We keep hearing the same thing from the small electronics and medical-device shops that buy from our catalogue: they glue little plastic parts by hand, and no two dots come out alike. I want a benchtop glue dispenser with a camera that finds each part and puts dots or beads on it. Figure on 300 a year. It's a middle-priced product, so cost matters, but it has to last in daily use.

It needs 300 x 300 mm of travel and 100 mm of height, at 500 mm/s across the bench and 300 mm/s up and down. It should take 10 kg under the tip and 5 kg on the head, and come back to the same spot within 0.05 mm. The first job is clear mouldings about 100 mm long with a 10 mm stem, at least a dozen per load. Customers use ordinary 30 cc Luer-lock syringes and Luer tips, glue at up to 4 bar, and shop air at 5 to 6.5 bar. They must be able to clean the glue side every shift without losing the aim. The emergency stop has to stop motion and glue, and one failed contact mustn't defeat it or let the machine restart.

It runs from a 230 V socket at about 400 W. Everything, screen included, goes on a 1.5 x 0.8 m bench, and two people should be able to lift it, so keep it under 60 kg. The computer and the 17-inch screen are bought, both with VESA 100 holes. We have saws, mills, lathes, a laser, a press brake, printers and a small moulding press, and the usual outside suppliers for castings, extrusions, gears, springs, heat treatment, grinding, coating, circuit boards and catalogue parts.

The designer's answer:

I start with what has to move. The table side carries 10 kg, the head 5 kg. My estimates for the machine's own moving parts are 4 kg for saddle, table and tray, 5 kg for the cross carriage with its vertical drive, and 2 kg for the slide with its tools. I plan on 3 m/s², which reaches 500 mm/s in 0.17 s and 42 mm.

**What moves under what**

A bridge that travels over a fixed table would save depth, but it would carry posts, beam and cross drive (about 8 kg) plus the loaded head (12 kg): 20 kg, driven evenly on both sides. A moving table weighs 14 kg loaded and needs one central drive. An arm from a single post would be cheaper still, but 12 kg at 400 mm puts 47 N m into one foot, and every bit of twist shows at the needle. So the table moves front to back under a fixed bridge, and the head moves along the bridge. The price is depth: a 300 mm tray sweeps 600 mm.

The beam is screwed to the front of two 30 x 80 mm posts bolted outside a 520 mm wide base. The posts also carry the wiring, the air box, the computer and the screen arm.

**Speed without a screaming screw**

A ball screw of 10 mm lead would turn at 3,000 rpm for 500 mm/s, where a stepper has little torque left. A 20-tooth pulley on a 3 mm pitch belt moves 60 mm a turn, so the motor runs at 500 rpm. With 1.9 N m of holding torque and a 9.55 mm pitch radius, the belt can pull 199 N; I estimate 100 N at speed. The loaded table needs 14 x 3 = 42 N and the head 12 x 3 = 36 N, plus friction.

The vertical axis uses the same motor and belt with 16 teeth, 48 mm a turn: 249 N peak, about 124 N running. Slide, tools and payload weigh 69 N. An extension spring takes off about 9 N at the top and 38 N at the bottom. The worst case is at the top: 69 - 9 + 7 x 3 = 81 N. The motor could manage without the spring, but would hold more load all day. A 2 N m power-off brake holds 2 / 0.00764 = 262 N at the belt. It acts through the belt, so a broken belt would let the loaded slide drop. Before release, the slide itself must get a clamp that stops it with the belt cut, at some cost and weight. Until then this need is missed. Its place has to be worked out: at the buffers the guide blocks come within 1.3 mm of the 200 mm rail's ends, so the clamp needs a longer rail or a bar of its own, and a release that the emergency stop cuts.

All three drives share the idler, fork, shaft support and belt clamp. The motor shaft runs through the pulley into a second bearing, so the belt pulls between two bearings. The belt is an open length. Both ends lie in one grooved clamp that closes metal to metal, so its 1.08 mm channel sets the squeeze on a belt 1.18 mm thick behind its teeth, not the fitter's wrist.

**Guides**

The table runs on two size 15 rails 68 mm apart, one block on each. Ten kilos at the tray's far edge, 137 mm off centre, makes a couple of 98 x 137 / 68 = 197 N, small against blocks rated at 11.4 kN. One block per rail does mean that a load at the tray's front leans on the blocks' own stiffness.

The head hangs on one rail with two blocks. Even with all 12 kg at the needle, 127 mm ahead of the rail seat, the moment is 15 N m. Over a 15 mm rail that is about 1,000 N, shared by two blocks. A second rail would be stiffer; I save its cost and its alignment.

**A dot that starts and stops cleanly**

Pulsing air onto the syringe is cheapest, but the dot changes as the barrel empties. I use a needle valve just above the tip, with the syringe only feeding it. An 18 mm piston lifts a 4 mm needle: 242 mm² at 0.5 MPa gives 121 N, against a spring of 51 N shut and 57 N open. When air fails, the spring shuts it. A screw on top sets the lift up to 1 mm.

Needle and seat are hardened 420 stainless, ground where they meet. The body on the glue side is 303 stainless, the air cylinder anodised aluminium. A brass guide between two O-rings separates glue from air, and a weep hole shows a leak. Only the cylinder is fixed to the tool plate. For cleaning, two screws free the wet end from below, and the guide centres it again when it goes back.

The seat ends in a Luer cone. Round it a stainless nut, done up against the seat's shoulder with a spanner, carries the lock's double-start thread, and the two make a standard male Luer lock. A plain nut that holds the tip by its flange would be cheaper to turn, but its 6.6 mm hole would have to pass over the hub and would shut out every wider one. Here the tip goes in from below, and the wide part of its hub stays outside.

Valve and camera sit 50 mm apart on one plate. Where two dowels locate a post, the valve, tool plate or vertical bed, the second runs in a slot pointing at the first, so hole spacing cannot stop the parts going together. The posts' dowels are 68 mm apart and could bind in two round holes; the slot gives 0.5 mm either way.

**Three hundred a year**

That is too few for large moulding or casting tools, but enough for extrusion dies. Base sides, posts, front panel, beds, beam and long cover are 6063 extrusions. One section serves the table bed and the vertical bed; left and right base sides are one section turned end for end, and so are the posts. The front panel has ribs in its section to take the end screws. The flat covers, boxes, floor and electrics tray are laser-cut sheet, bent where needed to an inner radius of one thickness. The larger sheets don't go in the tumbler, which would leave them sharp for hands and leads, so all their edges and holes are broken by about 0.3 mm with a hand tool before bending and coating. Carriages, table and tool plate are milled from 6061, mostly from two sides; small round parts are turned. Rails, motors, belts, bearings, optics, air units and all electrics but the relay board are bought.

**Stopping and wiring**

The emergency stop has two contacts, each dropping its own contactor. One breaks the mains to the 36 V motor supply, the other the 36 V itself. Brake and valve power go too: the brake closes, the needle shuts and the syringe vents. Reset works only through both contactors' mirror contacts, so a welded one bars the restart.

Head leads climb inside the left post, except the camera's, which comes from the computer along the back of the beam. All of them cross in a cable carrier with the air tubes. Motor and switch leads for the cross axis use the right post. Mains wiring runs to the switch in a conduit under the cross members, and from there is clipped low on the electrics tray.

**Building it**

Base frame and posts come first, while the post screws can be reached, then the electrics tray, the table axis and the panels. The beam arrives with its drive built and hangs on dowels. Vertical axis, carrier, decks and table follow. Valve and tools are built on the bench and go on as one unit, then air box, computer and screen.

**Check against the brief**

- Travel: met, 300 x 300 x 100 mm, with 3 mm more to each buffer. Because of the 50 mm offset, the camera's axis and the needle share only 250 mm of width. All the nests lie inside that.
- Payloads and speeds: the forces above suffice on estimated masses and running thrust; to be tested at full load.
- Return within 0.05 mm: to be tested. Each 10 N of friction shifts a stepper by about 10 / 199 x 1.2 / 2π = 0.01 mm. There are no encoders, so a lost step goes unnoticed until the next homing. How often the machine homes has to be settled before release.
- Finding parts, even dots and beads: provided for by camera, ring light and needle valve. Not shown until the vision software, which isn't in the model, is written and tried on clear mouldings.
- A dozen mouldings: met, 14 nests.
- Syringes: provided for; the 26 mm ring takes the 25.9 mm barrel drawn, and other makes have to be tried in it. VESA 100: met, with holes 100 mm apart both ways on bracket and arm. Luer tips: provided for; a tip's lugs, 7.8 mm across, turn into a thread 8 mm wide at its root and 7 mm at its crest, which leaves 0.1 mm a side outside them and 0.4 mm a side to hold them. To be tried with customers' tips.
- Glue at 4 bar and air at 6.5 bar: to be tested. The valve cap sees 221 N of air and 57 N of spring on two M3 screws, 28 MPa each.
- Cleaning without losing aim: missed as drawn. The guide has 0.04 mm of play in each body, so two refits can differ by 0.08 mm, more than the 0.05 mm allowed for return. The guide needs a closer fit, then a test over repeated refits.
- Emergency stop: provided for in the circuit; to be tested on each machine. With the vertical belt broken: missed, as nothing stops the slide until it has its clamp.
- 230 V: met; inlet, switch and all three supplies are rated for it. 400 W: to be tested; the supplies could deliver 500 W.
- Bench: met, about 1.1 m wide with the screen at its widest and 0.69 m deep with the leads.
- Under 60 kg: about 45 kg by estimate; to be weighed.
- 300 a year: the processes suit it. Price: not costed; that must be done before the design is released.
- Daily use: not shown. The life of belts, seals and springs has to be worked out and proved in an endurance run.

The model still lacks the slide's clamp and the needle guide's closer fit.

design.py (build123d, millimetres) builds the pieces and their assembly, and ends with product, the parts list, where each made piece names the folder of its shop programs. Its other words: bodies: what moves as one, the first standing still; joins: how the copies of a body hold; joints: a tree, each at 0 in the pose drawn; stops: copies that meet at the end of a range; loops: pins that close a linkage; couples: gears, screws, belts and cables; springs: their two ends; cables: drawn only; order: each copy with the way it comes from, and how far; show: about six seconds of the product at work; yearly: how many are made in a year; spec: the ratings, loads, sizes and flows of such a product; drives: what moves each axis; tools: tool points with their payload. Part 1 of 5:

FILE: design.py
"""Vision-guided benchtop glue dispenser: moving table (Y), fixed bridge with head (X), tool slide (Z), needle valve."""
import math

from build123d import *


UP, DOWN, LEFT, RIGHT, FRONT, BACK = (0, 0, 1), (0, 0, -1), (-1, 0, 0), (1, 0, 0), (0, -1, 0), (0, 1, 0)
CUT = Mode.SUBTRACT
BOTH = (-1, 1)

# Metric screws
PITCH = {3: 0.5, 4: 0.7, 5: 0.8, 6: 1, 8: 1.25, 10: 1.5}
CLEAR = {3: 3.4, 4: 4.5, 5: 5.5, 6: 6.6, 8: 9}
COUNTERBORE = {3: 6, 4: 8, 5: 10}
CAP_HEAD = {3: 5.5, 4: 7, 5: 8.5, 6: 10, 8: 13}
HEX_KEY = {3: 2.5, 4: 3, 5: 4, 6: 5, 8: 6}
CLINCH_HOLE = {3: 4.2, 4: 5.4}
STANDOFF_HOLE = {3: 4.2, 4: 7.1}
THREAD_NECK, RUN_OUT = {3: 2.3, 4: 3, 8: 6.8, 9: 7.9, 10: 8.6}, 1.5  # relief behind a turned thread
FLAT_HEAD = 2.24  # ISO 10642 head, in diameters
DOWEL, PRESS = 6, 0.02  # a press seat is this much under size
BED_DOWEL_L, POST_DOWEL_L, PLATE_DOWEL, PLATE_DOWEL_L = 14, 10, 4, 8  # half of each is pressed in
DOWEL_PLAY, DOWEL_FLOAT = 0.02, 1  # of a dowel in its slot, across and along
LEAD_IN = 0.4

# Sheet
STEEL_T, CASE_T, COVER_T, BRACKET_T = 1.5, 1.2, 3, 2.5

# Base
BASE_HALF, BASE_H, FOOT_H = 260, 100, 15
DECK_Z = FOOT_H + BASE_H
BASE_FRONT, BASE_BACK = -220, 286
BASE_MID, BASE_LEN = (BASE_FRONT + BASE_BACK) / 2, BASE_BACK - BASE_FRONT
SIDE_TOP_W, SIDE_SLOT = 24, 6
SIDE_WALL, SIDE_TOP_H, SIDE_FLANGE = 6, 13, 34
INNER_HALF = BASE_HALF - SIDE_WALL
CROSS_Y, CROSS_W, CROSS_H, CROSS_TOP = (-150, 150), 20, 30, 102
CROSS_SCREW_DZ = 7.5
FLOOR_SCREW_X, FLOOR_SCREW_Y, FOOT_Y = 238, (-205, -45, 115, 272), (-170, 250)
DECK_SCREW_Y, DECK_SCREW_Z, DECK_GAP = (-180, 30, 262), 106.5, 0.8
DECK_SEAL_T, DECK_SEAL_H, DECK_SEAL_GAP = 2, 12, 1.4  # a foam strip between each deck and the Y bed
REAR_SCREW_X, REAR_SCREW_Z = 255.5, (21, 105.5)
NOSE = [(0, 100), (-15, 100), (-52, 63), (-52, 47), (-40, 33), (-40, 0), (0, 0)]  # y, z from its lower rear edge
NOSE_WALL, NOSE_BOSS = 3, 4.5
NOSE_PORTS = [(-8, 95), (-47, 55), (-6, 5)]
NOSE_HALF = BASE_HALF - COVER_T
STRIP_MID = ((NOSE[1][0] + NOSE[2][0]) / 2, (NOSE[1][1] + NOSE[2][1]) / 2)
STRIP_WAY = (0, -math.sqrt(0.5), math.sqrt(0.5))
FASCIA_Y = NOSE[4][0]
BUTTON_X = [45.5 + 46.5 * k for k in range(4)]  # start, stop, emergency stop, reset
BUTTON_HOLE = 16.2
ROCKER_AT, ROCKER_CUT = (165, 18), (30.2, 22.2)
PENDANT_AT, DSUB_CUT, DSUB_SHELL, DSUB_SCREWS = (-181, 20), (20.5, 11.4), (19.3, 10.7), 25  # DE-9, IEC 60807-3
CORNER_W, CORNER_L, CORNER_H, CORNER_Z, CORNER_SCREW = 14, 22, 50, 65, (12, 15)

# Electrics in the base
TRAY_HALF, TRAY_Z = (220, 190), 25
TRAY_TOP = TRAY_Z + STEEL_T
TRAY_POSTS = [(-120, -180), (-120, 180), (-120, 0), (210, -180), (210, 184), (98, 0)]
SUPPLIES = {  # length, width, terminals, screw, screw pitches, place
    36: (215, 115, 9, 4, (150, 50), (160, 68)),
    24: (99, 82, 5, 3, (74, 62), (-55, 126)),
    12: (129, 97, 7, 3, (105, 77), (45, 111)),
}
SUPPLY_SCREW_IN = {3: 2, 4: 4}  # as far as a screw may enter a supply
SUPPLY_H, SUPPLY_STEP, TERMINAL_H, TERMINAL_D, TERMINAL_PITCH, TERMINAL_COVER_T = 30, 17, 17, 6, 9.5, 1.5
CONTACTOR, CONTACTOR_AT, CONTACTOR_SCREWS, UNIT_FOOT = (54, 58, 47), [(188.5, -92), (122, -92)], [(-21, -24), (21, 24)], 4  # mains, 36 V
FUSE_BLOCK, FUSE_BLOCK_AT, FUSE_BLOCK_SCREWS = (34, 60, 16), (42, -25), [(0, -25), (0, 25)]
P_CLIPS = {"Mains clip": (6, 10, 1.2, 4, 11), "Conduit clip": (16, 12, 1.4, 5, 16)}  # bore, width, band, screw, reach
MAINS_X, MAINS_Y, CONTACTOR_FEED_X = 80, 24, 180  # the lanes of the mains on the tray
MAINS_CLIPS = [(MAINS_X, -170, 180), (MAINS_X, -85, 180), (MAINS_X, 0, 180), (15, MAINS_Y, 90), (CONTACTOR_FEED_X, -178, 180)]
CONDUIT_X, CONDUIT_D, CONDUIT_BORE, CONDUIT_L = 236, 16, 13, 350
DRIVER, DRIVER_SCREWS, DRIVER_X, DRIVER_Y = (75.5, 118, 34), 112, -178, (-124, 0, 124)
DRIVER_PLUG_X, DRIVER_PLUG_H = 43, 24
CARD, CARD_AT = (120, 90), (-40, -130)
BOARD, BOARD_AT, BOARD_T, BOARD_EDGE, BOARD_POST = (120, 76), (-42, -34), 1.6, 4.5, 10
BOARD_Z = TRAY_Z + BOARD_POST
PLUG_PITCH = {"XH": 2.5, "XA": 2.5, "PH": 2}  # by JST series
BOARD_PLUGS = {  # series, and x and y of pin 1
    "24 V in": ("XH", -47, 31), "fan": ("XH", -37, 31), "valves": ("XH", -27, 31), "brake": ("XH", -11, 31),
    "light": ("PH", 0, 31), "ready": ("XA", 12, 31), "card supply": ("XH", -47, -31), "signals": ("XH", -37, -31),
    "stop": ("XA", -18, -31), "reset": ("XA", -2, -31), "contactor 1": ("XH", 24, -31), "contactor 2": ("XH", 24, -20),
}
FAN_AT, FAN, FAN_T, FAN_SCREWS = (-150, 64), 60, 25, 50
INLET_AT, INLET_CUT = (205, 62), (27.5, 32)  # IEC 60320 C14
EARTH_AT, BOND_AT, FRAME_BOND_AT = (165, 50), (-70, 55), (20, 62)
SERIAL_AT, GLANDS_AT, POWER_LEAD_D = (70, 62), [(104, 72), (130, 72)], 5.2
DECK_EARTH, NOSE_EARTH = (90, 225), (190, NOSE_PORTS[1][0] + NOSE_BOSS, NOSE_PORTS[1][1])
SIDE_EARTH, BED_EARTH = (232, 236), (-228, 46)

# Bridge
POST_W, POST_D, POST_Y, BRIDGE_TOP = 30, 80, 205, 469
POST_L = BRIDGE_TOP - COVER_T - FOOT_H
BRIDGE_HALF = BASE_HALF + POST_W
POST_SLOT_Y, POST_SLOT, POST_LIP, POST_SLOT_W, POST_SLOT_D = 20, 8.2, 4.5, 14.5, 12.2  # slot 8
POST_END_WALL, POST_IN_WALL, POST_OUT_WALL = 9, 5, 4
POST_SCREW_Y = (POST_D - POST_END_WALL) / 2
POST_BOLT_Z, POST_DOWEL_Y, POST_CABLE_Z, POST_CABLE_D, SIDE_CABLE_D = (38, 88), 34, 63, 20, 18
X_CABLE_Z, AIR_CABLE_Z, AIR_CABLE_D, CAP_CABLE_X, CAP_CABLE_D = 413, 440, 14, -17.5, 16
BEAM_HALF, BEAM_END_T, BEAM_BACK, BEAM_WALL = 280, 10, 18, 4
BEAM_SCREW_X, BEAM_SCREW_Y, BEAM_VOID_Y = 268.5, (-46, 0, 46), (6, 40)  # the screws pass through the webs
BEAM_END_SCREW_Y, BEAM_END_SINK, BEAM_DOWEL_Y = 28, 4.5, 16
BEAM_COVER_Z, BEAM_COVER_SCREW_Y = 38, 43

# Axis modules: x along the travel with the motor at -x, y across, z up from the bed's floor
Y_AXIS = Location(Plane((0, BASE_MID, 110), FRONT, UP))
BEAM_Y, BEAM_Z = 147, 413
X_AXIS = Location(Plane((0, BEAM_Y, BEAM_Z), LEFT, FRONT))
HEAD_X, HEAD_Y, HEAD_Z = -32, 92, 475
Z_AXIS = Location(Plane((HEAD_X, HEAD_Y, HEAD_Z), DOWN, FRONT))
X_POSE, Y_POSE, Z_POSE = -HEAD_X, 44, -15  # from the middle of each travel; Z's ends with the needle 2 below the table's top
BED_HALF_W = 56
BED_FLOOR, BED_WALL, RAIL_SEAT = 8, 3, 1
BED_SCREW_Y, BED_SCREW_SINK = 18, (12, 3.5)
BED_WALL_H = 26.2  # leaves less than 12 to the cover, which keeps fingers from the belt
UNDERSIDE, CARRIAGE_TOP, BELT_TOP = 27, 36, 19.5
END_T, END_HALF_W, OVERRUN = 12, 51, 3
BUFFER_D, BUFFER_L, BUFFER_Z = 12, 10, 30
MOTOR, MOTOR_SCREWS, MOTOR_PILOT, MOTOR_FLANGE, MOTOR_SHAFT, MOTOR_SHAFT_L = 56.4, 47.14, 38.1, 5, 8, 34  # NEMA 23
MOTOR_L, MOTOR_PLUG, MOTOR_FLAT, BRAKE_L = 76, 12, (3, 13), 35
BELT_W, BELT_PITCH, BELT_BACK, BELT_LAND, TOOTH_H, TOOTH_ROOT, TOOTH_TIP = 15, 3, 0.8, 0.38, 1.15, 2, 1.1  # HTD 3M, about its pitch line
PULLEY_HUB, PULLEY_HUB_L, FLANGE_T, WHEEL_W, IDLER_D = 16, 7.5, 1, 18, 20
BELT_MID = BELT_TOP - BELT_W / 2
WHEEL_LOW, WHEEL_HIGH = BELT_MID - WHEEL_W / 2, BELT_MID + WHEEL_W / 2
BEARING_BORE, BEARING_D, BEARING_W, BEARING_FLANGE = 8, 16, 5, (18, 1.1)  # 688 and F688
SUPPORT_NOSE, SUPPORT_FOOT, SUPPORT_HALF_W, SUPPORT_SCREW, SUPPORT_SINK = 12, (19, 31), 13, (25, 7), 4
SUPPORT_TOP = UNDERSIDE - 0.5
IDLER_PIN, SLEEVE_OUT, SLEEVE_COLLAR = 5, 0.5, 10.5
FORK_NOSE, FORK_THROAT, FORK_TAIL, FORK_HALF_W, FORK_H, FORK_GAP = 8, 14, 27, 12, 26, 6
EAR_X, EAR_Y, EAR_T, FORK_PLAY = 17, 17, 2.5, 0.2
ANCHOR_L, ANCHOR_T, ANCHOR_H, ANCHOR_POCKET, ANCHOR_SCREW_X = 58, 6, 26, 1, 25
CLAMP_L, CLAMP_T, CLAMP_H, CLAMP_SCREW_X, CLAMP_SCREW_Z, CLAMP_SQUEEZE = 52, 8, 25, (4.5, 16.5), 23, 0.1
SWITCH_SCREWS, SWITCH_T = 19, 7
FLAG_T, FLAG_LEAD, FLAG_LOW, FLAG_SCREW_X, FLAG_SCREW_Y = 1, 5, 16, (5, 13), 8
RAIL_15 = dict(length=440, w=15, h=15, waist=11, pitch=60, holes=8, screw=4, hole=4.5, head=7.5, sink=5.3,
               top=28, gap=4.3, block_w=34, block_l=61.4, steel_l=39.4, grid=26, deep=5)
RAIL_12 = dict(length=200, w=12, h=8, waist=10, pitch=25, holes=8, screw=3, hole=3.5, head=6, sink=4.5,
               top=13, gap=3, block_w=27, block_l=45.4, steel_l=32.4, grid=20, deep=3.5)
LONG = dict(travel=300, carriage=150, pulley=-205, teeth=20, belt_y=0, rail=RAIL_15, switch_y=-38.5, buffer_y=20, end_screw_y=31, end_h=36)  # X and Y
SHORT = dict(travel=100, carriage=130, pulley=-93, teeth=16, belt_y=-26, rail=RAIL_12, switch_y=18, buffer_y=0, end_screw_y=42, end_h=38)  # Z
RAIL_Y, Z_RAIL_Y, X_BLOCK_X, Z_BLOCK_X = 34, 14, (-34, 29), 23
Y_COVER_TOP, Y_COVER_T, Y_COVER_LIP = 46, 3, 37.5
END_PLATE_UPPER, END_PLATE_LOWER = (52, 41), (42, 12)
CHEEK_IN, CHEEK_T, SADDLE_CHEEK_L, SADDLE_TOP, TABLE_SCREW_X = 58, 10, 100, 52, 37.5
CHEEK_Y = CHEEK_IN + CHEEK_T / 2
Z_BED_SCREW_Y, Z_BED_DOWEL_Y = 44, 31
HEAD_COVER_W, HEAD_COVER_SCREW_Y = 120, 30
SLIDE_HALF_W, WING_X, WING_IN, SLIDE_TOP = 50, (18, 92), 68, 42
SPRING_Y, SPRING_Z, SPRING_TOP_X, SPRING_LOW_X, SPRING_OD, SPRING_WIRE = 42, 13.5, -120, 59, 12, 1.2
SPRING_POST_D, SPRING_POST_L, SPRING_POST_THREAD, HOOK_NECK, HOOK_W, TOMMY_Z = 8, 20, 7, 5, 2, 6
SPRING_L = Z_POSE + SPRING_LOW_X - SPRING_TOP_X - SPRING_POST_D

# Table and tray
TABLE, TABLE_GRID = (180, 200, 8), 25
TABLE_Y, TABLE_Z = BASE_MID - Y_POSE, Y_AXIS.position.Z + SADDLE_TOP
NEST_TRAY, NEST_TRAY_AT = (236, 300, 28), (19, -9)  # its middle, from the table's
RIM_X, GUTTER_X, PAD_X, LANE_X = 110, 100, 80, 39
GUTTER_Z, LEDGE_Z, NEST_Z, LANE_Z = 9, 16, 18, 25
NEST_Y = [40 * k for k in range(-3, 4)]
NEST_W, NEST_MOUTH, NOTCH_W = 11, 16, 19
TRAY_SCREW_X, TRAY_SCREW_Y, TRAY_PIN_Y = 19, (-70, -52), 12

# Motor box on the head, from the middle of its lower front edge
BOX, BOX_AT = (106, 100, 139), (-48, HEAD_Y + BED_FLOOR, 515)
RETURN_W, RETURN_SCREW, HOOD_GAP = 12.5, 7.5, 0.3
BOX_SCREWS = [(x, z) for x in (-18, 18) for z in (12, 90)]
BOX_HOOD_Z, BOX_LEAD_HOLE = (20, 119), 10
SHELF_SCREW_X, SHELF_SCREW_Z = 44, 105
BOX_UNIONS, UNION_HOLE = [(34.5, 47), (34.5, 27), (54, 37)], 12.2
BOX_GROMMET, GROMMET_HOLE, GROMMET_BORE, GROMMET_RIM = (79, 25), 30, 24, 37  # the camera's moulded plug passes through it

# Cable carrier
LINK_PITCH, LINK_H, LINK_W, LINK_ROOM, LINK_PIN, LINK_BEND, LINK_MOST = 25, 18, 46, (38, 14), 6, 22.5, 30
CARRIER_X, CARRIER_Y, CARRIER_Z = -15, 151, BRIDGE_TOP + LINK_H / 2
LINK_TURNS = [0] * 5 + [LINK_BEND] * 8 + [0] * 3
FIXED_END_SCREWS, MOVING_END_SCREWS, END_LINK_T = [(-18, 0), (-30, 0)], [(18, -10), (18, 10)], 3
TIE_X, TIE_W, TIE_T, BUNDLE = 11, 3.6, 1.2, (35, 6.2)
TIE_BORE, TIE_STRAP, TIE_HEAD = 8.8, 1.6, 4.5
BUNDLE_TIES = {  # colour, body, place, and the rise and turn of the bundle toward the right
    "air box": ("white", "frame", (-281, 169, 541), -5, -12), "beam": ("black", "frame", (-200, 178, 497), -14, -17),
    "valve": ("white", "slide", (-147, 0, 465), 95, 3), "left": ("white", "head", (-111, 10, 599), 52, 5), "top": ("black", "head", (-23, 28, 644), -5, 7),
    "right": ("black", "head", (42, 36, 617), -35, 7), "loop": ("black", "head", (83, 44, 578), -60, 11),
}

# Tool plate, from the middle of its lower front edge
TOOL_T, TOOL_HALF_W, TOOL_EAR_W, TOOL_EAR_Z, TOOL_H = 8, 71, 82, 112, 191
TOOL_AT = (HEAD_X, HEAD_Y - SLIDE_TOP - TOOL_T, 285)
TOOL_SCREWS = [(75 * s, z) for s in BOTH for z in (123, 177)]
TOOL_GRID = [(x, 15 + 20 * k) for x in (0, 20, 40) for k in range(5)]
TOOL_SPARE_X, TOOL_SPARE_Z = 63, 20
TOOL_DOWELS = [(75 * s, 150) for s in BOTH]
HOLDER_T = 8
SYRINGE_X, SYRINGE_Y, SYRINGE_Z, SYRINGE_D, SYRINGE_L = -37, -23, 155, 26, 128
SYRINGE_PLATE, SYRINGE_PLATE_Z, SYRINGE_SINK = (50, 86), 158, 3.5
SYRINGE_SCREWS = [(17 * s, z) for s in BOTH for z in (6, 25)]
RING_W, RING_D, RING_H, RING_SCREW_X, SYRINGE_SCREW_L = 46, 35, 12, 17, 12
CAMERA_X, CAMERA_Z, CAMERA, CAMERA_L, LENS_D, LENS_L = 33, 65, 29, 42, 30, 50
CAMERA_Y = -HOLDER_T - CAMERA / 2
CAMERA_PLATE, CAMERA_PLATE_SCREWS, CAMERA_SET = (56, 40), [(20, 6), (20, 34)], 3
CAMERA_SCREWS, CAMERA_DOWEL_X, CAMERA_DOWELS = [(-10, 12), (10, 12), (0, 34)], -22, 28
LIGHT_D, LIGHT_BORE, LIGHT_H, LIGHT_Z, LIGHT_SCREW = 50, 28, 18, -4, (17.5, 9)

# Needle valve, from the underside of its fluid body
VALVE, VALVE_X, VALVE_Z, FLUID_H, CYLINDER_H = 26, -17, -11, 35, 58
VALVE_Y = -HOLDER_T - VALVE / 2
VALVE_TOP = FLUID_H + CYLINDER_H
GLUE_PORT_Z, AIR_PORT_Z, WEEP_Z = 17, (54, 84), 38
VALVE_MOUNT_X, VALVE_MOUNT_Z, VALVE_SINK, VALVE_DOWEL, VALVE_DOWEL_L, VALVE_TIE = 10, (48, 72), 2, 3, 16, 9
BORE, BORE_FLOOR, CHAMBER_TOP, STEM, LIFT = 18, 50, 24, 4, 1
GUIDE_D, GUIDE_L, SEAL_D, SEAL_W, CORD = 10, 12, 6.5, 2, 1.5
SEAT_THREAD, SEAT_PITCH, SEAT_THREAD_L, SEAT_SOCKET, SEAT_GROOVE, SEAT_SEAL_Z = 10, 1, 7, 8.4, 6, 12
SEAT_TOP, SEAT_BORE, SEAT_CONE, SEAT_FLATS, SEAT_FLATS_Z = 14, 3, 0.3, 11, -1.5
STROKE_PITCH, STROKE_TAP, LEAST_LIFT, LOCK_TURN = 0.75, 11, 0.1, 450
PISTON_Z, PISTON_T, PISTON_L, PISTON_GROOVE = 60, 8, 15, 15.3
CAP_SPIGOT, CAP_T, CAP_BOSS, KNOB_D, KNOB_H, KNOB_TOP = 5, 4, 4, 15, 8, 114
CAP_GUIDE_D, CAP_GUIDE_L = 10.5, 11
NOZZLE_D, NOZZLE_HEAD, NOZZLE_L, LUER_L, TIP_Z = 13, 5.5, 12, 8, -41
TIP_NUT_D, TIP_NUT_L = 12, 12.4
TIP_THREAD, TIP_PITCH, TIP_NUT_LIP, TIP_LUG_Z = 9, 0.75, 3.9, -14  # the lip carries the Luer lock's thread
VALVE_SPRING_OD, VALVE_SPRING_WIRE = 15, 1.6  # over 50 N shuts the needle against seals and glue when the air fails
VALVE_SPRING_L = VALVE_TOP - CAP_SPIGOT - PISTON_Z - PISTON_T
STROKE_SCREW_Z = PISTON_Z + PISTON_L + LIFT

# Air box, from its lower front corner at the post
AIR_BOX, AIR_BOX_AT = (68, 140, 188), (-BRIDGE_HALF, 112, 277)
GAUGE_Z, DIMMER_Z, REGULATOR_Z = 140, 92, 47
GAUGE_HOLE, DIMMER_HOLE, REGULATOR_HOLE = 40.4, 7.3, 28.5
AIR_BOX_SCREW_Z, AIR_HOOD_Y = (25, 148), (20, 120)
AIR_UNIONS, AIR_INLET, AIR_GLAND = [(-32, 43), (-32, 61), (-32, 79)], (-30, 75), (-24, 102)
SOLENOID_AT, SOLENOID_POST, SOLENOID_SCREWS = (96, 70), 8, [(-8, -9), (8, -9)]
DUMP_AT, DUMP_SCREWS = (124, 106), [(-10, -5), (2, -5)]
FILTER_X, FILTER_Z, FILTER_NECK, FILTER_SCREW_Z = -32, 145, 26, -28

# PC and monitor
PC, PC_AT, PC_END_T, VESA = (84, 210, 257), (294, 160, 28), 3, 100
PC_BRACKET_T, PC_BRACKET_Z, PC_VESA_Y = 4, 180, 307
MONITOR, BEZEL, MONITOR_T = (370, 315), 15, 45
ARM_Z, ARM_PIVOT, ARM_SCREW_Z = 383, 26, 15
ARM_REACH, ARM_OFFSET, ARM_RISE, SCREEN_OFFSET = 204, 53, 42, 68
MONITOR_SWING, MONITOR_TILT, MONITOR_ROLL = 6, 5, 3


# ---------------------------------------------------------------- features

HOLE_CHART, BEND_CHART = [], []  # the holes and folds of a piece as it is built, for its programs


def facing(at, way, across=None):
    return Location(Plane(origin=at, z_dir=way, x_dir=across))


def opposite(way):
    return tuple(-v for v in way)


def corners(dx, dy, z=0, at=(0, 0)):
    return [(at[0] + a * dx / 2, at[1] + b * dy / 2, z) for a in BOTH for b in BOTH]


def block(x0, x1, y0, y1, z0, z1, mode=Mode.ADD):
    with Locations(((x0 + x1) / 2, (y0 + y1) / 2, (z0 + z1) / 2)):
        Box(abs(x1 - x0), abs(y1 - y0), abs(z1 - z0), mode=mode)


def rod(d, at, way, length, mode=Mode.ADD):
    with Locations(facing(at, way)):
        Cylinder(d / 2, length, align=(Align.CENTER, Align.CENTER, Align.MIN), mode=mode)


def disc(d, z0, z1, mode=Mode.ADD):
    rod(d, (0, 0, z0), UP, z1 - z0, mode)


def hexagon(flats, z0, z1, mode=Mode.ADD):
    with BuildSketch(Plane.XY.offset(z0)) as outline:
        RegularPolygon(flats / 2, 6, major_radius=False)
    extrude(outline.sketch, z1 - z0, mode=mode)


def pad(size, radius, plane, start, end, mode=Mode.ADD):
    """A rounded rectangle about the plane's origin, extruded along its normal."""
    with BuildSketch(plane.offset(start)) as outline:
        RectangleRounded(size[0], size[1], radius)
    extrude(outline.sketch, end - start, dir=plane.z_dir, mode=mode)


def slot(length, width, plane, start, end):
    with BuildSketch(plane.offset(start)) as outline:
        SlotOverall(length, width)
    extrude(outline.sketch, end - start, dir=plane.z_dir, mode=CUT)


def profile(points):
    """A face through points (x, y) or (x, y, corner radius)."""
    face = Face(Wire.make_polygon([p[:2] for p in points]))
    for x, y, radius in [p for p in points if len(p) == 3]:
        face = face.fillet_2d(radius, [face.vertices().sort_by_distance((x, y, 0))[0]])
    return face


def prism(points, plane, start, end, mode=Mode.ADD):
    extrude(plane.offset(start) * profile(points), end - start, dir=plane.z_dir, mode=mode)


def turned(points, mode=Mode.ADD):
    """A body of revolution about z through points (radius, z)."""
    revolve(Plane.XZ * profile(points), Axis.Z, mode=mode)


def inset(points, t):
    """The open line that runs t to the left of the given one."""
    lefts = [Vector(a[1] - b[1], b[0] - a[0]).normalized() for a, b in zip(points, points[1:])]
    shifts = [lefts[0], *((a + b) / (1 + a.dot(b)) for a, b in zip(lefts, lefts[1:])), lefts[-1]]
    return [(p[0] + s.X * t, p[1] + s.Y * t) for p, s in zip(points, shifts)]


def folded(outside, t, plane, start, end):
    """Sheet bent to the left at each corner of its outside line, with an inner radius of one thickness."""
    inside = inset(outside, t)
    BEND_CHART.append((outside, plane))
    prism([outside[0], *((*p, 2 * t) for p in outside[1:-1]), outside[-1],
           inside[-1], *((*p, t) for p in inside[-2:0:-1]), inside[0]], plane, start, end)


def holes(points, way, d, depth, blind=False, pitch=None, ream=False, counterbore=None, mouth=0, bored=False):
    """Holes into the face that looks along way. pitch: tapped; counterbore: (diameter, depth); mouth: diameter of a 90 degree sink; bored: to a flat floor."""
    side = [(d / 2, 0)]
    if counterbore:
        side = [(counterbore[0] / 2, 0), (counterbore[0] / 2, -counterbore[1]), (d / 2, -counterbore[1])]
    elif mouth:
        side = [(mouth / 2, 0), (d / 2, (d - mouth) / 2)]
    floor = [(d / 2, -depth), (0, -depth)]
    drill, drilled = round((d - (pitch or 0.2 * ream)) * 20) / 20, depth + (2 * pitch if pitch else 0.5 * ream)
    if blind:
        pilot = [(drill / 2, -depth), (drill / 2, -drilled)] if pitch or ream else []
        floor = [(d / 2, -depth), *pilot, (0, -drilled - 0.3 * drill)]
    cutter = Solid.revolve(Plane.XZ * profile([(0, 0), *side, *floor]), 360, Axis.Z)
    with Locations(*[facing(p, way) for p in points]):
        add(cutter, mode=CUT)
    HOLE_CHART.append(dict(points=list(points), way=way, d=d, depth=depth, drill=drill, drilled=drilled, blind=blind,
                           pitch=pitch, ream=ream, counterbore=counterbore, mouth=mouth, bored=bored))


def tapped(points, way, m, depth, blind=True):
    holes(points, way, m, depth, blind, PITCH[m])


def clearance(points, way, m, depth, sunk=0):
    holes(points, way, CLEAR[m], depth, counterbore=(COUNTERBORE[m], sunk) if sunk else None)


def countersunk(points, way, m, depth):
    holes(points, way, CLEAR[m], depth, mouth=FLAT_HEAD * m)


def reamed(points, way, d, depth, blind=False):
    holes(points, way, d, depth, blind, ream=True, mouth=d + 2 * LEAD_IN)


def dowel_seats(points, way, d, length):
    """Blind, for half the pin's length."""
    reamed(points, way, d - PRESS, length / 2, blind=True)


def dowel_slot(pins, way, d, depth, blind=False):
    """For the second of two dowels: it points at the first, so it clocks the piece whatever their distance."""
    plane, width = Plane(pins[1], Vector(pins[0]) - Vector(pins[1]), opposite(way)), d + DOWEL_PLAY
    mouth = width + 2 * LEAD_IN
    slot(width + DOWEL_FLOAT, width, plane, 0, depth)
    with BuildSketch(plane) as lead_in:
        SlotCenterToCenter(DOWEL_FLOAT, mouth)
    extrude(lead_in.sketch, LEAD_IN, taper=45, mode=CUT)
    HOLE_CHART.append(dict(points=pins[1:], way=way, d=width, depth=depth, drill=0, blind=blind, counterbore=None, mouth=mouth,
                           stretch=plane.x_dir * DOWEL_FLOAT))


def upright(x, y, z):
    """A plane parallel to the front, looking at the viewer."""
    return Plane((x, y, z), RIGHT, FRONT)


def level(x, y, z=0):
    return Plane((x, y, z), RIGHT, UP)


# ---------------------------------------------------------------- base

def side_section(side):
    """x from the outer face, z from the lower edge; a slot 6 runs along the top."""
    mid, lip, room, deep = -SIDE_TOP_W / 2, 1.5, 5.5, 5.5
    groove = [(SIDE_SLOT / 2, 0), (SIDE_SLOT / 2, -lip), (room, -lip), (room, -deep)]
    points = [(0, 0), (0, BASE_H, 1), *((mid + x, BASE_H + z) for x, z in groove), *((mid - x, BASE_H + z) for x, z in groove[::-1]),
              (-SIDE_TOP_W, BASE_H), (-SIDE_TOP_W, BASE_H - SIDE_TOP_H), (-SIDE_WALL, BASE_H - SIDE_TOP_H),
              (-SIDE_WALL, STEEL_T + SIDE_WALL, 6), (-SIDE_FLANGE, STEEL_T + SIDE_WALL), (-SIDE_FLANGE, STEEL_T), (-2, STEEL_T), (-2, 0)]
    return [(side * p[0], *p[1:]) for p in points]


CROSS_MID = CROSS_TOP - CROSS_H / 2
SIDE_CROSS_SCREWS = [(y, CROSS_MID + s * CROSS_SCREW_DZ) for y in CROSS_Y for s in BOTH]
SIDE_CORNER_SCREWS = [(BASE_FRONT + CORNER_SCREW[0], CORNER_Z + s * CORNER_SCREW[1]) for s in BOTH]
POST_BOLTS = [(POST_Y + s * POST_SLOT_Y, z) for s in BOTH for z in POST_BOLT_Z]
POST_DOWELS = [(POST_Y + s * POST_DOWEL_Y, POST_CABLE_Z) for s in BOTH]


def base_side(side):
    out = (side, 0, 0)
    on_face = lambda places: [(0, y - BASE_MID, z - FOOT_H) for y, z in places]
    with BuildPart() as piece:
        prism(side_section(side), Plane.XZ, -BASE_LEN / 2, BASE_LEN / 2)
        countersunk(on_face(SIDE_CROSS_SCREWS), out, 6, SIDE_WALL)
        countersunk(on_face(SIDE_CORNER_SCREWS), out, 4, SIDE_WALL)
        countersunk(on_face([(y, DECK_SCREW_Z) for y in DECK_SCREW_Y]), out, 3, SIDE_TOP_W)
        clearance(on_face(POST_BOLTS), out, 8, SIDE_WALL)
        reamed(on_face(POST_DOWELS[:1]), out, DOWEL, SIDE_WALL)
        dowel_slot(on_face(POST_DOWELS), out, DOWEL, SIDE_WALL)
        holes(on_face([(POST_Y, POST_CABLE_Z)]), out, SIDE_CABLE_D, SIDE_WALL)
        under = lambda ys: [(side * (FLOOR_SCREW_X - BASE_HALF), y - BASE_MID, STEEL_T) for y in ys]
        tapped(under(FLOOR_SCREW_Y), DOWN, 4, SIDE_WALL, blind=False)
        tapped(under(FOOT_Y), DOWN, 6, SIDE_WALL, blind=False)
        tapped([(side * (SIDE_EARTH[0] - BASE_HALF), SIDE_EARTH[1] - BASE_MID, STEEL_T)], DOWN, 4, SIDE_WALL, blind=False)
        tapped([(side * (REAR_SCREW_X - BASE_HALF), BASE_LEN / 2, z - FOOT_H) for z in REAR_SCREW_Z], BACK, 4, 10)
    return piece.part


def make_left_base_side():
    return base_side(-1)


def make_right_base_side():
    return base_side(1)


def make_cross_member():
    with BuildPart() as piece:
        Box(2 * INNER_HALF, CROSS_W, CROSS_H)
        for s in BOTH:
            tapped([(s * INNER_HALF, 0, k * CROSS_SCREW_DZ) for k in BOTH], (s, 0, 0), 6, 16)
        tapped([(s * BED_SCREW_Y, 0, CROSS_H / 2) for s in BOTH], UP, 6, 14)
        dowel_seats([(0, 0, CROSS_H / 2)], UP, DOWEL, BED_DOWEL_L)
        tapped([(CONDUIT_X - P_CLIPS["Conduit clip"][-1], 0, -CROSS_H / 2)], DOWN, 5, 9)
    return piece.part


def make_floor():
    with BuildPart() as piece:
        with BuildSketch():
            with Locations((0, BASE_MID)):
                RectangleRounded(2 * BASE_HALF - 5, BASE_LEN - 1, 2)
            with Locations((0, BASE_FRONT + 20)), GridLocations(12, 1, 30, 1):  # air inlet
                SlotOverall(22, 4, rotation=90, mode=CUT)
        extrude(amount=STEEL_T)
        clearance([(s * FLOOR_SCREW_X, y, 0) for s in BOTH for y in FLOOR_SCREW_Y], DOWN, 4, STEEL_T)
        clearance([(s * FLOOR_SCREW_X, y, 0) for s in BOTH for y in FOOT_Y], DOWN, 6, STEEL_T)
        holes([(*p, 0) for p in TRAY_POSTS], DOWN, STANDOFF_HOLE[4], STEEL_T)
    return piece.part


def nose_outline():
    return [NOSE[0], *((*p, 2) for p in NOSE[1:-1]), NOSE[-1]]


def nose_section():
    """The front extrusion: an even wall, and three ribs that take the end screws."""
    inner, b = inset(NOSE, NOSE_WALL), NOSE_BOSS
    (y0, z0), (y1, z1), (y2, z2) = NOSE_PORTS
    top, face, low = inner[0][1], inner[2][0], inner[-1][1]
    return [*nose_outline(), inner[6], (y2 + b, low), (y2 + b, z2 + b, 2), (y2 - b, z2 + b, 2), (y2 - b, low), *inner[5:2:-1],
            (face, z1 - b), (y1 + b, z1 - b, 2), (y1 + b, z1 + b, 2), (face, z1 + b), *inner[2:0:-1],
            (y0 - b, top), (y0 - b, z0 - b, 2), (y0 + b, z0 - b, 2), (y0 + b, top), inner[0]]


def make_front_panel():
    with BuildPart() as piece:
        prism(nose_section(), Plane.YZ, -NOSE_HALF, NOSE_HALF)
        holes([(x, *STRIP_MID) for x in BUTTON_X], STRIP_WAY, BUTTON_HOLE, NOSE_WALL)
        pad(ROCKER_CUT, 1.6, upright(ROCKER_AT[0], FASCIA_Y, ROCKER_AT[1]), -NOSE_WALL, 0, CUT)
        pad(DSUB_CUT, 2.5, upright(PENDANT_AT[0], FASCIA_Y, PENDANT_AT[1]), -NOSE_WALL, 0, CUT)
        tapped([(PENDANT_AT[0] + s * DSUB_SCREWS / 2, FASCIA_Y, PENDANT_AT[1]) for s in BOTH], FRONT, 3, NOSE_WALL, blind=False)
        tapped([NOSE_EARTH], BACK, 4, 5.8)
        for s in BOTH:
            tapped([(s * NOSE_HALF, *p) for p in NOSE_PORTS], (s, 0, 0), 4, 9)
    return piece.part


NOSE_CAP_SCREWS = [(-CORNER_SCREW[0], CORNER_Z - FOOT_H + s * CORNER_SCREW[1]) for s in BOTH]


def make_nose_cap():
    with BuildPart() as piece:
        prism(nose_outline(), Plane.YZ, -COVER_T / 2, COVER_T / 2)
        clearance([(COVER_T / 2, *p) for p in NOSE_PORTS + NOSE_CAP_SCREWS], RIGHT, 4, COVER_T)
    return piece.part


def make_corner_block():
    """Ties a nose cap (its raised half) to a base side (its low half)."""
    step = NOSE_HALF - INNER_HALF
    with BuildPart() as piece:
        block(-CORNER_L, CORNER_L, -CORNER_H / 2, CORNER_H / 2, step - CORNER_W, 0)
        block(-CORNER_L, 0, -CORNER_H / 2, CORNER_H / 2, 0, step)
        tapped([(CORNER_SCREW[0], s * CORNER_SCREW[1], 0) for s in BOTH], UP, 4, CORNER_W - step, blind=False)
        tapped([(-CORNER_SCREW[0], s * CORNER_SCREW[1], step) for s in BOTH], UP, 4, CORNER_W, blind=False)
    return piece.part


def deck(side):
    """A shallow channel that stands on the cross members; x from the base side's inner edge, z from the top."""
    w, h = BASE_HALF - SIDE_TOP_W - BED_HALF_W - DECK_SEAL_GAP, DECK_Z - CROSS_TOP
    x0, x1 = sorted((0, -side * w))
    with BuildPart() as piece:
        folded([(x1, -h), (x1, 0), (x0, 0), (x0, -h)], STEEL_T, Plane.XZ, DECK_GAP - BASE_LEN / 2, BASE_LEN / 2 - DECK_GAP)
        holes([(0, y - BASE_MID, DECK_SCREW_Z - DECK_Z) for y in DECK_SCREW_Y], (side, 0, 0), CLINCH_HOLE[3], STEEL_T)
    return piece.part


def make_left_deck():
    return deck(-1)


def make_right_deck():
    return deck(1)


def make_rear_panel():
    """Drawn flat: x across the base, y up from the bench, inner face at z = STEEL_T."""
    with BuildPart() as piece:
        with BuildSketch():
            with Locations((0, FOOT_H + BASE_H / 2)):
                RectangleRounded(2 * BASE_HALF, BASE_H, 1.5)
            for k in range(-3, 4):  # fan grille
                with Locations((FAN_AT[0], FAN_AT[1] + 7 * k)):
                    SlotOverall(round(2 * math.sqrt(28**2 - (7 * k) ** 2)), 4.5, mode=CUT)
            with Locations(INLET_AT):
                RectangleRounded(*INLET_CUT, 1.5, mode=CUT)
            with Locations(SERIAL_AT):
                RectangleRounded(*DSUB_CUT, 2.5, mode=CUT)
                SlotCenterToCenter(DSUB_SCREWS, 3.2, mode=CUT)
        extrude(amount=STEEL_T)
        clearance([(s * REAR_SCREW_X, z, 0) for s in BOTH for z in REAR_SCREW_Z] + corners(FAN_SCREWS, FAN_SCREWS, at=FAN_AT), DOWN, 4, STEEL_T)
        holes([(*p, 0) for p in (EARTH_AT, BOND_AT, FRAME_BOND_AT)], DOWN, 4, STEEL_T)
        holes([(*p, 0) for p in GLANDS_AT], DOWN, UNION_HOLE, STEEL_T)
    return piece.part


def supply_screws(volts, z):
    *_, (along, across), at = SUPPLIES[volts]
    return corners(across, along, z, at)


def board_screws(size, at=(0, 0), z=0):
    return corners(size[0] - 2 * BOARD_EDGE, size[1] - 2 * BOARD_EDGE, z, at)


def driver_screws(z):
    return [(DRIVER_X, y + s * DRIVER_SCREWS / 2, z) for y in DRIVER_Y for s in BOTH]


def unit_screws(z):
    """Of the two contactors and the fuse block."""
    return [(at[0] + x, at[1] + y, z) for at, screws in (*((at, CONTACTOR_SCREWS) for at in CONTACTOR_AT), (FUSE_BLOCK_AT, FUSE_BLOCK_SCREWS)) for x, y in screws]


def clip_screws(z):
    return [tuple((Location((x, y, z), turn) * Pos(P_CLIPS["Mains clip"][-1], 0)).position) for x, y, turn in MAINS_CLIPS]


def make_electrics_tray():
    with BuildPart() as piece:
        pad((2 * TRAY_HALF[0], 2 * TRAY_HALF[1]), 4, Plane.XY, 0, STEEL_T)
        clearance([(*p, 0) for p in TRAY_POSTS] + supply_screws(36, 0), DOWN, 4, STEEL_T)
        clearance(supply_screws(24, 0) + supply_screws(12, 0), DOWN, 3, STEEL_T)
        holes(driver_screws(0), DOWN, CLINCH_HOLE[3], STEEL_T)
        holes(unit_screws(0) + clip_screws(0), DOWN, CLINCH_HOLE[4], STEEL_T)
        holes(board_screws(CARD, CARD_AT) + board_screws(BOARD, BOARD_AT), DOWN, STANDOFF_HOLE[3], STEEL_T)
    return piece.part


def make_relay_board():
    with BuildPart() as piece:
        block(-BOARD[0] / 2, BOARD[0] / 2, -BOARD[1] / 2, BOARD[1] / 2, 0, BOARD_T)
        holes(board_screws(BOARD), DOWN, 3.2, BOARD_T)
    return piece.part


# ---------------------------------------------------------------- bridge

def post_section(side):
    """Outline and cable duct; x from the inner face, which has two slots 8."""
    def groove(y):
        half = [(0, POST_SLOT / 2), (POST_LIP, POST_SLOT / 2), (POST_LIP, POST_SLOT_W / 2), (POST_SLOT_D, POST_SLOT_W / 2)]
        return [(x, y + v) for x, v in half] + [(x, y - v) for x, v in half[::-1]]
    d, bump, neck = POST_D / 2, POST_SLOT_D + 3, POST_CABLE_D / 2 + 0.2
    outline = [(0, -d, 1), (POST_W, -d, 1), (POST_W, d, 1), (0, d, 1), *groove(POST_SLOT_Y), *groove(-POST_SLOT_Y)]
    half = [(POST_IN_WALL, neck), (bump, neck, 1), (bump, d - POST_END_WALL, 2), (POST_W - POST_OUT_WALL, d - POST_END_WALL, 2)]
    duct = half + [(p[0], -p[1], *p[2:]) for p in half[::-1]]
    return [[(side * p[0], *p[1:]) for p in points] for points in (outline, duct)]


OUTER_SCREWS = {  # height and thread of each pair of screws in a post's outer face
    -1: [*((AIR_BOX_AT[2] + z, 5) for z in AIR_BOX_SCREW_Z), (FILTER_Z + FILTER_SCREW_Z, 5)],
    1: [*((ARM_Z + s * ARM_SCREW_Z, 5) for s in BOTH), *((PC_BRACKET_Z + s * VESA / 2, 4) for s in BOTH)],
}


def post(side):
    out, inward = (side, 0, 0), (-side, 0, 0)
    outline, duct = post_section(side)
    with BuildPart() as piece:
        prism(outline, Plane.XY, 0, POST_L)
        prism(duct, Plane.XY, 0, POST_L, CUT)
        dowel_seats([(0, y - POST_Y, z - FOOT_H) for y, z in POST_DOWELS], inward, DOWEL, POST_DOWEL_L)
        dowel_seats([(side * (BEAM_SCREW_X - BASE_HALF), -POST_D / 2, BEAM_Z - BEAM_DOWEL_Y - FOOT_H)], FRONT, DOWEL, BED_DOWEL_L)
        holes([(0, 0, z - FOOT_H) for z in [POST_CABLE_Z] + [X_CABLE_Z] * (side > 0)], inward, POST_CABLE_D, POST_IN_WALL, mouth=POST_CABLE_D + 1)
        if side < 0:
            holes([(-POST_W, 0, AIR_CABLE_Z - FOOT_H)], out, AIR_CABLE_D, POST_OUT_WALL, mouth=AIR_CABLE_D + 1)
        tapped([(side * (BEAM_SCREW_X - BASE_HALF), -POST_D / 2, BEAM_Z - FOOT_H + v) for v in BEAM_SCREW_Y], FRONT, 6,
               POST_D / 2 - POST_SLOT_Y - POST_SLOT_W / 2, blind=False)
        for z, m in OUTER_SCREWS[side]:
            tapped([(side * POST_W, s * POST_SCREW_Y, z - FOOT_H) for s in BOTH], out, m, 12)
        tapped([(side * POST_W * 2 / 3, s * POST_SCREW_Y, POST_L) for s in BOTH], UP, 3, 8)
    return piece.part


def make_left_post():
    return post(-1)


def make_right_post():
    return post(1)


def post_cap(side):
    with BuildPart() as piece:
        pad((POST_W, POST_D), 1, level(side * POST_W / 2, 0), 0, COVER_T)
        if side < 0:
            holes([(CAP_CABLE_X, 0, COVER_T)], UP, CAP_CABLE_D, COVER_T)  # the head's leads leave here
        clearance([(side * POST_W * 2 / 3, s * POST_SCREW_Y, COVER_T) for s in BOTH], UP, 3, COVER_T)
    return piece.part


def make_left_post_cap():
    return post_cap(-1)


def make_right_post_cap():
    return post_cap(1)


# ---------------------------------------------------------------- axis modules

def end_x(axis):
    """The inner faces of the end blocks."""
    return (axis["travel"] + axis["carriage"]) / 2 + OVERRUN + BUFFER_L


def pitch_radius(axis):
    return axis["teeth"] * BELT_PITCH / math.tau


IDLER_PITCH_R = IDLER_D / 2 + TOOTH_H + BELT_LAND  # the belt's pitch line round the plain idler, on which its tooth tips run


def idler_at(axis):
    return end_x(axis) - FORK_GAP - FORK_TAIL, axis["belt_y"] + IDLER_PITCH_R - pitch_radius(axis)


def anchor_y(axis):
    return axis["belt_y"] - pitch_radius(axis) - BELT_BACK


def switch_at(axis):
    """The flag reaches the light beam at the end of the travel."""
    return -(axis["travel"] + axis["carriage"]) / 2 - FLAG_LEAD, axis["switch_y"]


def switch_lead_at(axis):
    x, y = switch_at(axis)
    return x + 15, y + math.copysign(8, y)


def rail_screws(rail, y, z):
    return [((k - (rail["holes"] - 1) / 2) * rail["pitch"], y, z) for k in range(rail["holes"])]


def ear_screws(axis, z):
    x, y = idler_at(axis)
    return [(x + EAR_X, y + s * EAR_Y, z) for s in BOTH]


def switch_screws(axis, z):
    x, y = switch_at(axis)
    return [(x, y + s * SWITCH_SCREWS / 2, z) for s in BOTH]


def end_screws(axis, z):
    return corners(2 * end_x(axis) + END_T, 2 * axis["end_screw_y"], z)


def motor_screws(axis, z):
    return corners(MOTOR_SCREWS, MOTOR_SCREWS, z, (axis["pulley"], axis["belt_y"]))


def support_screws(x, y, z):
    return [(x - SUPPORT_SCREW[0], y + s * SUPPORT_SCREW[1], z) for s in BOTH]


def drive_seats(axis, rails, back=BED_FLOOR):
    """Rail seats, motor pilot and tapped holes in the floor of a bed."""
    rail = axis["rail"]
    for y in rails:
        pad((rail["length"] + 8, rail["w"] + 0.1), 3.5, level(0, y), -RAIL_SEAT, 0, CUT)
        tapped(rail_screws(rail, y, -RAIL_SEAT), UP, rail["screw"], BED_FLOOR - RAIL_SEAT, blind=False)
    rod(MOTOR_PILOT + 0.1, (axis["pulley"], axis["belt_y"], 0), DOWN, BED_FLOOR, CUT)
    tapped(motor_screws(axis, 0) + ear_screws(axis, 0) + end_screws(axis, 0) + support_screws(axis["pulley"], axis["belt_y"], 0), UP, 4, BED_FLOOR, blind=False)
    for p in switch_screws(axis, 0):
        tapped([p], UP, 3, BED_FLOOR, blind=back > BED_FLOOR and abs(p[1]) > BEAM_VOID_Y[1])
    holes([(*switch_lead_at(axis), 0)], UP, CLEAR[6], back, mouth=CLEAR[6] + 1)

def bed_section(back=BED_FLOOR, wall=BED_WALL):
    half = [(BED_HALF_W, -back, 0.5), (BED_HALF_W, BED_WALL_H, 1), (BED_HALF_W - wall, BED_WALL_H, 1), (BED_HALF_W - wall, 0, 0.4)]
    return half + [(-p[0], *p[1:]) for p in half[::-1]]


def beam_voids():
    (near, far), back = BEAM_VOID_Y, BEAM_WALL - BEAM_BACK
    return [[(s * y, z, 1) for y, z in ((near, -BED_FLOOR), (near, back), (far, back), (far, -BED_FLOOR))] for s in BOTH]


Y_BED_HALF, Z_BED_HALF = end_x(LONG) + END_T, end_x(SHORT) + END_T
Y_BED_SCREWS = [(BASE_MID - y, s * BED_SCREW_Y, 0) for y in CROSS_Y for s in BOTH]
Z_BED_SCREWS = [(HEAD_Z - BEAM_Z + a * CHEEK_Y, b * Z_BED_SCREW_Y, 0) for a in BOTH for b in BOTH]
Z_BED_DOWELS = [(HEAD_Z - BEAM_Z + a * CHEEK_Y, Z_BED_DOWEL_Y, 0) for a in BOTH]


def make_y_bed():
    with BuildPart() as piece:
        prism(bed_section(), Plane.YZ, -Y_BED_HALF, Y_BED_HALF)
        drive_seats(LONG, (-RAIL_Y, RAIL_Y))
        holes(Y_BED_SCREWS, UP, CLEAR[6], BED_FLOOR, counterbore=BED_SCREW_SINK)
        tapped([(*BED_EARTH, 0)], UP, 4, BED_FLOOR, blind=False)
        reamed([(BASE_MID - CROSS_Y[1], 0, 0)], UP, DOWEL, BED_FLOOR)
        slot(DOWEL + 4, DOWEL + PRESS, level(BASE_MID - CROSS_Y[0], 0), -BED_FLOOR, 0)
    return piece.part


def make_beam():
    with BuildPart() as piece:
        prism(bed_section(BEAM_BACK, BEAM_WALL), Plane.YZ, -BEAM_HALF, BEAM_HALF)
        for void in beam_voids():
            prism(void, Plane.YZ, -BEAM_HALF, BEAM_HALF, CUT)
        pad((MOTOR + 3.6, MOTOR + 3.6), 5.5, level(LONG["pulley"], 0), -BEAM_BACK, -BED_FLOOR, CUT)  # the motor's seat
        drive_seats(LONG, (RAIL_Y,), BEAM_BACK)
        clearance([(s * BEAM_SCREW_X, y, 0) for s in BOTH for y in BEAM_SCREW_Y], UP, 6, BEAM_BACK)
        reamed([(BEAM_SCREW_X, BEAM_DOWEL_Y, -BEAM_BACK)], DOWN, DOWEL, BEAM_WALL)  # it hangs level on a dowel in each post
        slot(DOWEL + 4, DOWEL + PRESS, level(-BEAM_SCREW_X, BEAM_DOWEL_Y), -BEAM_BACK, BEAM_WALL - BEAM_BACK)
        tapped([(-CARRIER_X - x, -BED_HALF_W, BEAM_Y - CARRIER_Y) for x, _ in FIXED_END_SCREWS], FRONT, 4, 9)
        for s in BOTH:
            tapped([(s * BEAM_HALF, k * BEAM_END_SCREW_Y, -BED_FLOOR / 2) for k in BOTH], (s, 0, 0), 4, 12)
    return piece.part


def make_z_bed():
    with BuildPart() as piece:
        prism(bed_section(), Plane.YZ, -Z_BED_HALF, Z_BED_HALF)
        drive_seats(SHORT, (Z_RAIL_Y,))
        countersunk(Z_BED_SCREWS, UP, 5, BED_FLOOR)
        reamed(Z_BED_DOWELS[:1], UP, DOWEL, BED_FLOOR)
        dowel_slot(Z_BED_DOWELS, UP, DOWEL, BED_FLOOR)
        holes([(HEAD_Z - BEAM_Z + y, x, 0) for x, y, _ in anchor_screws(LONG, 0)], UP, CLEAR[6], BED_FLOOR)  # a driver reaches the X belt's anchor screws
        tapped([(HEAD_Z - BOX_AT[2] - z, BOX_AT[0] + x - HEAD_X, 0) for x, z in BOX_SCREWS] + [(SPRING_TOP_X, SPRING_Y, 0)], UP, 4, BED_FLOOR, blind=False)
    return piece.part


def make_beam_end():
    with BuildPart() as piece:
        block(-BEAM_END_T / 2, BEAM_END_T / 2, -BED_HALF_W, BED_HALF_W, -BEAM_BACK, BEAM_COVER_Z)
        clearance([(BEAM_END_T / 2, s * BEAM_END_SCREW_Y, -BED_FLOOR / 2) for s in BOTH], RIGHT, 4, BEAM_END_T, sunk=BEAM_END_SINK)
        tapped([(0, s * BEAM_COVER_SCREW_Y, BEAM_COVER_Z) for s in BOTH], UP, 4, 9)
    return piece.part


def make_beam_cover():
    with BuildPart() as piece:
        pad((2 * BRIDGE_HALF, 2 * BED_HALF_W), 1, Plane.XY, 0, COVER_T)
        clearance(corners(2 * BEAM_HALF + BEAM_END_T, 2 * BEAM_COVER_SCREW_Y), DOWN, 4, COVER_T)
    return piece.part


def head_cover_screws(end):
    return [(end * (Z_BED_HALF - END_T / 2), s * HEAD_COVER_SCREW_Y, COVER_T) for s in BOTH]


def make_head_cover():
    with BuildPart() as piece:
        pad((2 * Z_BED_HALF, HEAD_COVER_W), 1.5, Plane.XY, 0, COVER_T)
        clearance(head_cover_screws(-1), UP, 4, COVER_T)
        countersunk(head_cover_screws(1), UP, 4, COVER_T)  # behind the tool plate
    return piece.part


def y_cover_section():
    lip = 2 * END_PLATE_UPPER[0] - BED_HALF_W
    half = [(lip, Y_COVER_TOP - Y_COVER_T, 1), (lip, Y_COVER_LIP, 1), (BED_HALF_W, Y_COVER_LIP, 1), (BED_HALF_W, Y_COVER_TOP, 1)]
    return half + [(-p[0], *p[1:]) for p in half[::-1]]


def make_y_cover():
    with BuildPart() as piece:
        prism(y_cover_section(), Plane.YZ, -Y_BED_HALF, Y_BED_HALF)
        for s in BOTH:
            tapped([(s * Y_BED_HALF, k * END_PLATE_UPPER[0], END_PLATE_UPPER[1]) for k in BOTH], (s, 0, 0), 3, 9)
    return piece.part


def make_y_end_plate():
    with BuildPart() as piece:
        pad((2 * BED_HALF_W, Y_COVER_TOP + BED_FLOOR), 1, Plane((0, 0, (Y_COVER_TOP - BED_FLOOR) / 2), BACK, RIGHT), 0, COVER_T)
        for (y, z), m in ((END_PLATE_UPPER, 3), (END_PLATE_LOWER, 4)):
            clearance([(0, s * y, z) for s in BOTH], LEFT, m, COVER_T)
    return piece.part


END_SCREW_SEAT, JACK_SINK = 28, 4.5


def end_block(axis, side):
    """Carries a buffer; the one at the idler's end also the belt's jack screw."""
    with BuildPart() as piece:
        block(-END_T / 2, END_T / 2, -END_HALF_W, END_HALF_W, 0, axis["end_h"])
        clearance([(0, s * axis["end_screw_y"], axis["end_h"]) for s in BOTH], UP, 4, axis["end_h"], sunk=axis["end_h"] - END_SCREW_SEAT)
        tapped([(END_T / 2, axis["buffer_y"], BUFFER_Z)], RIGHT, 4, END_T, blind=False)
        if side > 0:
            clearance([(END_T / 2, idler_at(axis)[1], BELT_MID)], RIGHT, 4, END_T, sunk=JACK_SINK)
        if axis is LONG:
            tapped([(END_T / 2, s * END_PLATE_LOWER[0], END_PLATE_LOWER[1]) for s in BOTH], RIGHT, 4, END_T, blind=False)
        else:
            tapped([(0, s * HEAD_COVER_SCREW_Y, axis["end_h"]) for s in BOTH], UP, 4, 9)
    return piece.part


def make_motor_end_block():
    return end_block(LONG, -1)


def make_idler_end_block():
    return end_block(LONG, 1)


def make_z_motor_end_block():
    return end_block(SHORT, -1)


def make_z_idler_end_block():
    return end_block(SHORT, 1)


def make_shaft_support():
    """Reaches over the pulley and carries the motor shaft's end, so that the belt pulls between two bearings."""
    near, far = SUPPORT_FOOT
    half = [(-far, SUPPORT_HALF_W, 2), (SUPPORT_NOSE, SUPPORT_HALF_W, SUPPORT_NOSE)]
    with BuildPart() as piece:
        prism(half + [(x, -y, r) for x, y, r in half[::-1]], Plane.XY, 0, SUPPORT_TOP)
        block(-near, SUPPORT_NOSE, -SUPPORT_HALF_W, SUPPORT_HALF_W, 0, SUPPORT_TOP - BEARING_W, CUT)
        holes([(0, 0, SUPPORT_TOP)], UP, BEARING_FLANGE[0] + 0.4, BEARING_FLANGE[1], bored=True)
        holes([(0, 0, SUPPORT_TOP - BEARING_FLANGE[1])], UP, BEARING_D - PRESS / 2, BEARING_W, mouth=BEARING_D + 0.6, bored=True)
        clearance(support_screws(0, 0, SUPPORT_TOP), UP, 4, SUPPORT_TOP, sunk=SUPPORT_SINK)
    return piece.part


FORK_MOUTH = WHEEL_LOW - SLEEVE_OUT, WHEEL_HIGH + SLEEVE_OUT + FORK_PLAY


def make_fork():
    ear = 2 * EAR_X - FORK_TAIL
    half = [(-FORK_NOSE, FORK_HALF_W, 4), (ear, FORK_HALF_W, 3.5), (ear, EAR_Y + 5, 2), (FORK_TAIL, EAR_Y + 5, 2)]
    with BuildPart() as piece:
        prism(half + [(p[0], -p[1], p[2]) for p in half[::-1]], Plane.XY, 0, FORK_H)
        for s in BOTH:
            block(-FORK_NOSE, FORK_TAIL, s * FORK_HALF_W, s * 2 * EAR_Y, EAR_T, FORK_H, CUT)
            slot(CLEAR[4] + 7, CLEAR[4], level(EAR_X, s * EAR_Y), 0, EAR_T)
        reamed([(0, 0, FORK_H)], UP, IDLER_PIN - PRESS, FORK_H)
        block(-FORK_NOSE, FORK_THROAT, -2 * EAR_Y, 2 * EAR_Y, *FORK_MOUTH, CUT)
        tapped([(FORK_TAIL, 0, BELT_MID)], RIGHT, 4, FORK_TAIL - FORK_THROAT, blind=False)
    return piece.part


def idler_half():
    """Bore, bearing seat, flange and belt track, from the idler's middle."""
    h, r, seat = WHEEL_W / 2, IDLER_D / 2, (BEARING_D - PRESS / 2) / 2
    return [(BEARING_D / 2 - 1, h - BEARING_W), (seat, h - BEARING_W), (seat, h - LEAD_IN), (seat + LEAD_IN, h), (r + 2.5, h), (r + 2.5, h - FLANGE_T), (r, h - FLANGE_T)]


def make_idler():
    half = idler_half()
    with BuildPart() as piece:
        turned(half + [(x, -z) for x, z in half[::-1]])
    return piece.part


def sleeve_half():
    """Collar, bearing seat, lead-in and bore, from the sleeve's middle."""
    h, collar, seat = WHEEL_W / 2 + SLEEVE_OUT, WHEEL_W / 2 - BEARING_W - 0.05, (BEARING_BORE - 0.01) / 2
    return [(SLEEVE_COLLAR / 2, collar), (seat, collar), (seat, h - LEAD_IN), (seat - LEAD_IN, h), ((IDLER_PIN + 0.05) / 2, h)]


def make_idler_sleeve():
    """Captive between the idler's bearings: its collar spaces their inner rings, its ends stand off the fork, and the pin slides through it."""
    half = sleeve_half()
    with BuildPart() as piece:
        turned(half + [(x, -z) for x, z in half[::-1]])
    return piece.part


CLAMP_SCREWS, ANCHOR_TOP = [s * x for s in BOTH for x in CLAMP_SCREW_X], UNDERSIDE + ANCHOR_POCKET
CHANNEL_W, CHANNEL_D, GROOVE_D = BELT_W + 0.6, BELT_BACK + BELT_LAND - CLAMP_SQUEEZE, 2.5
GROOVE_X = [k * BELT_PITCH for k in range(-8, 9)]
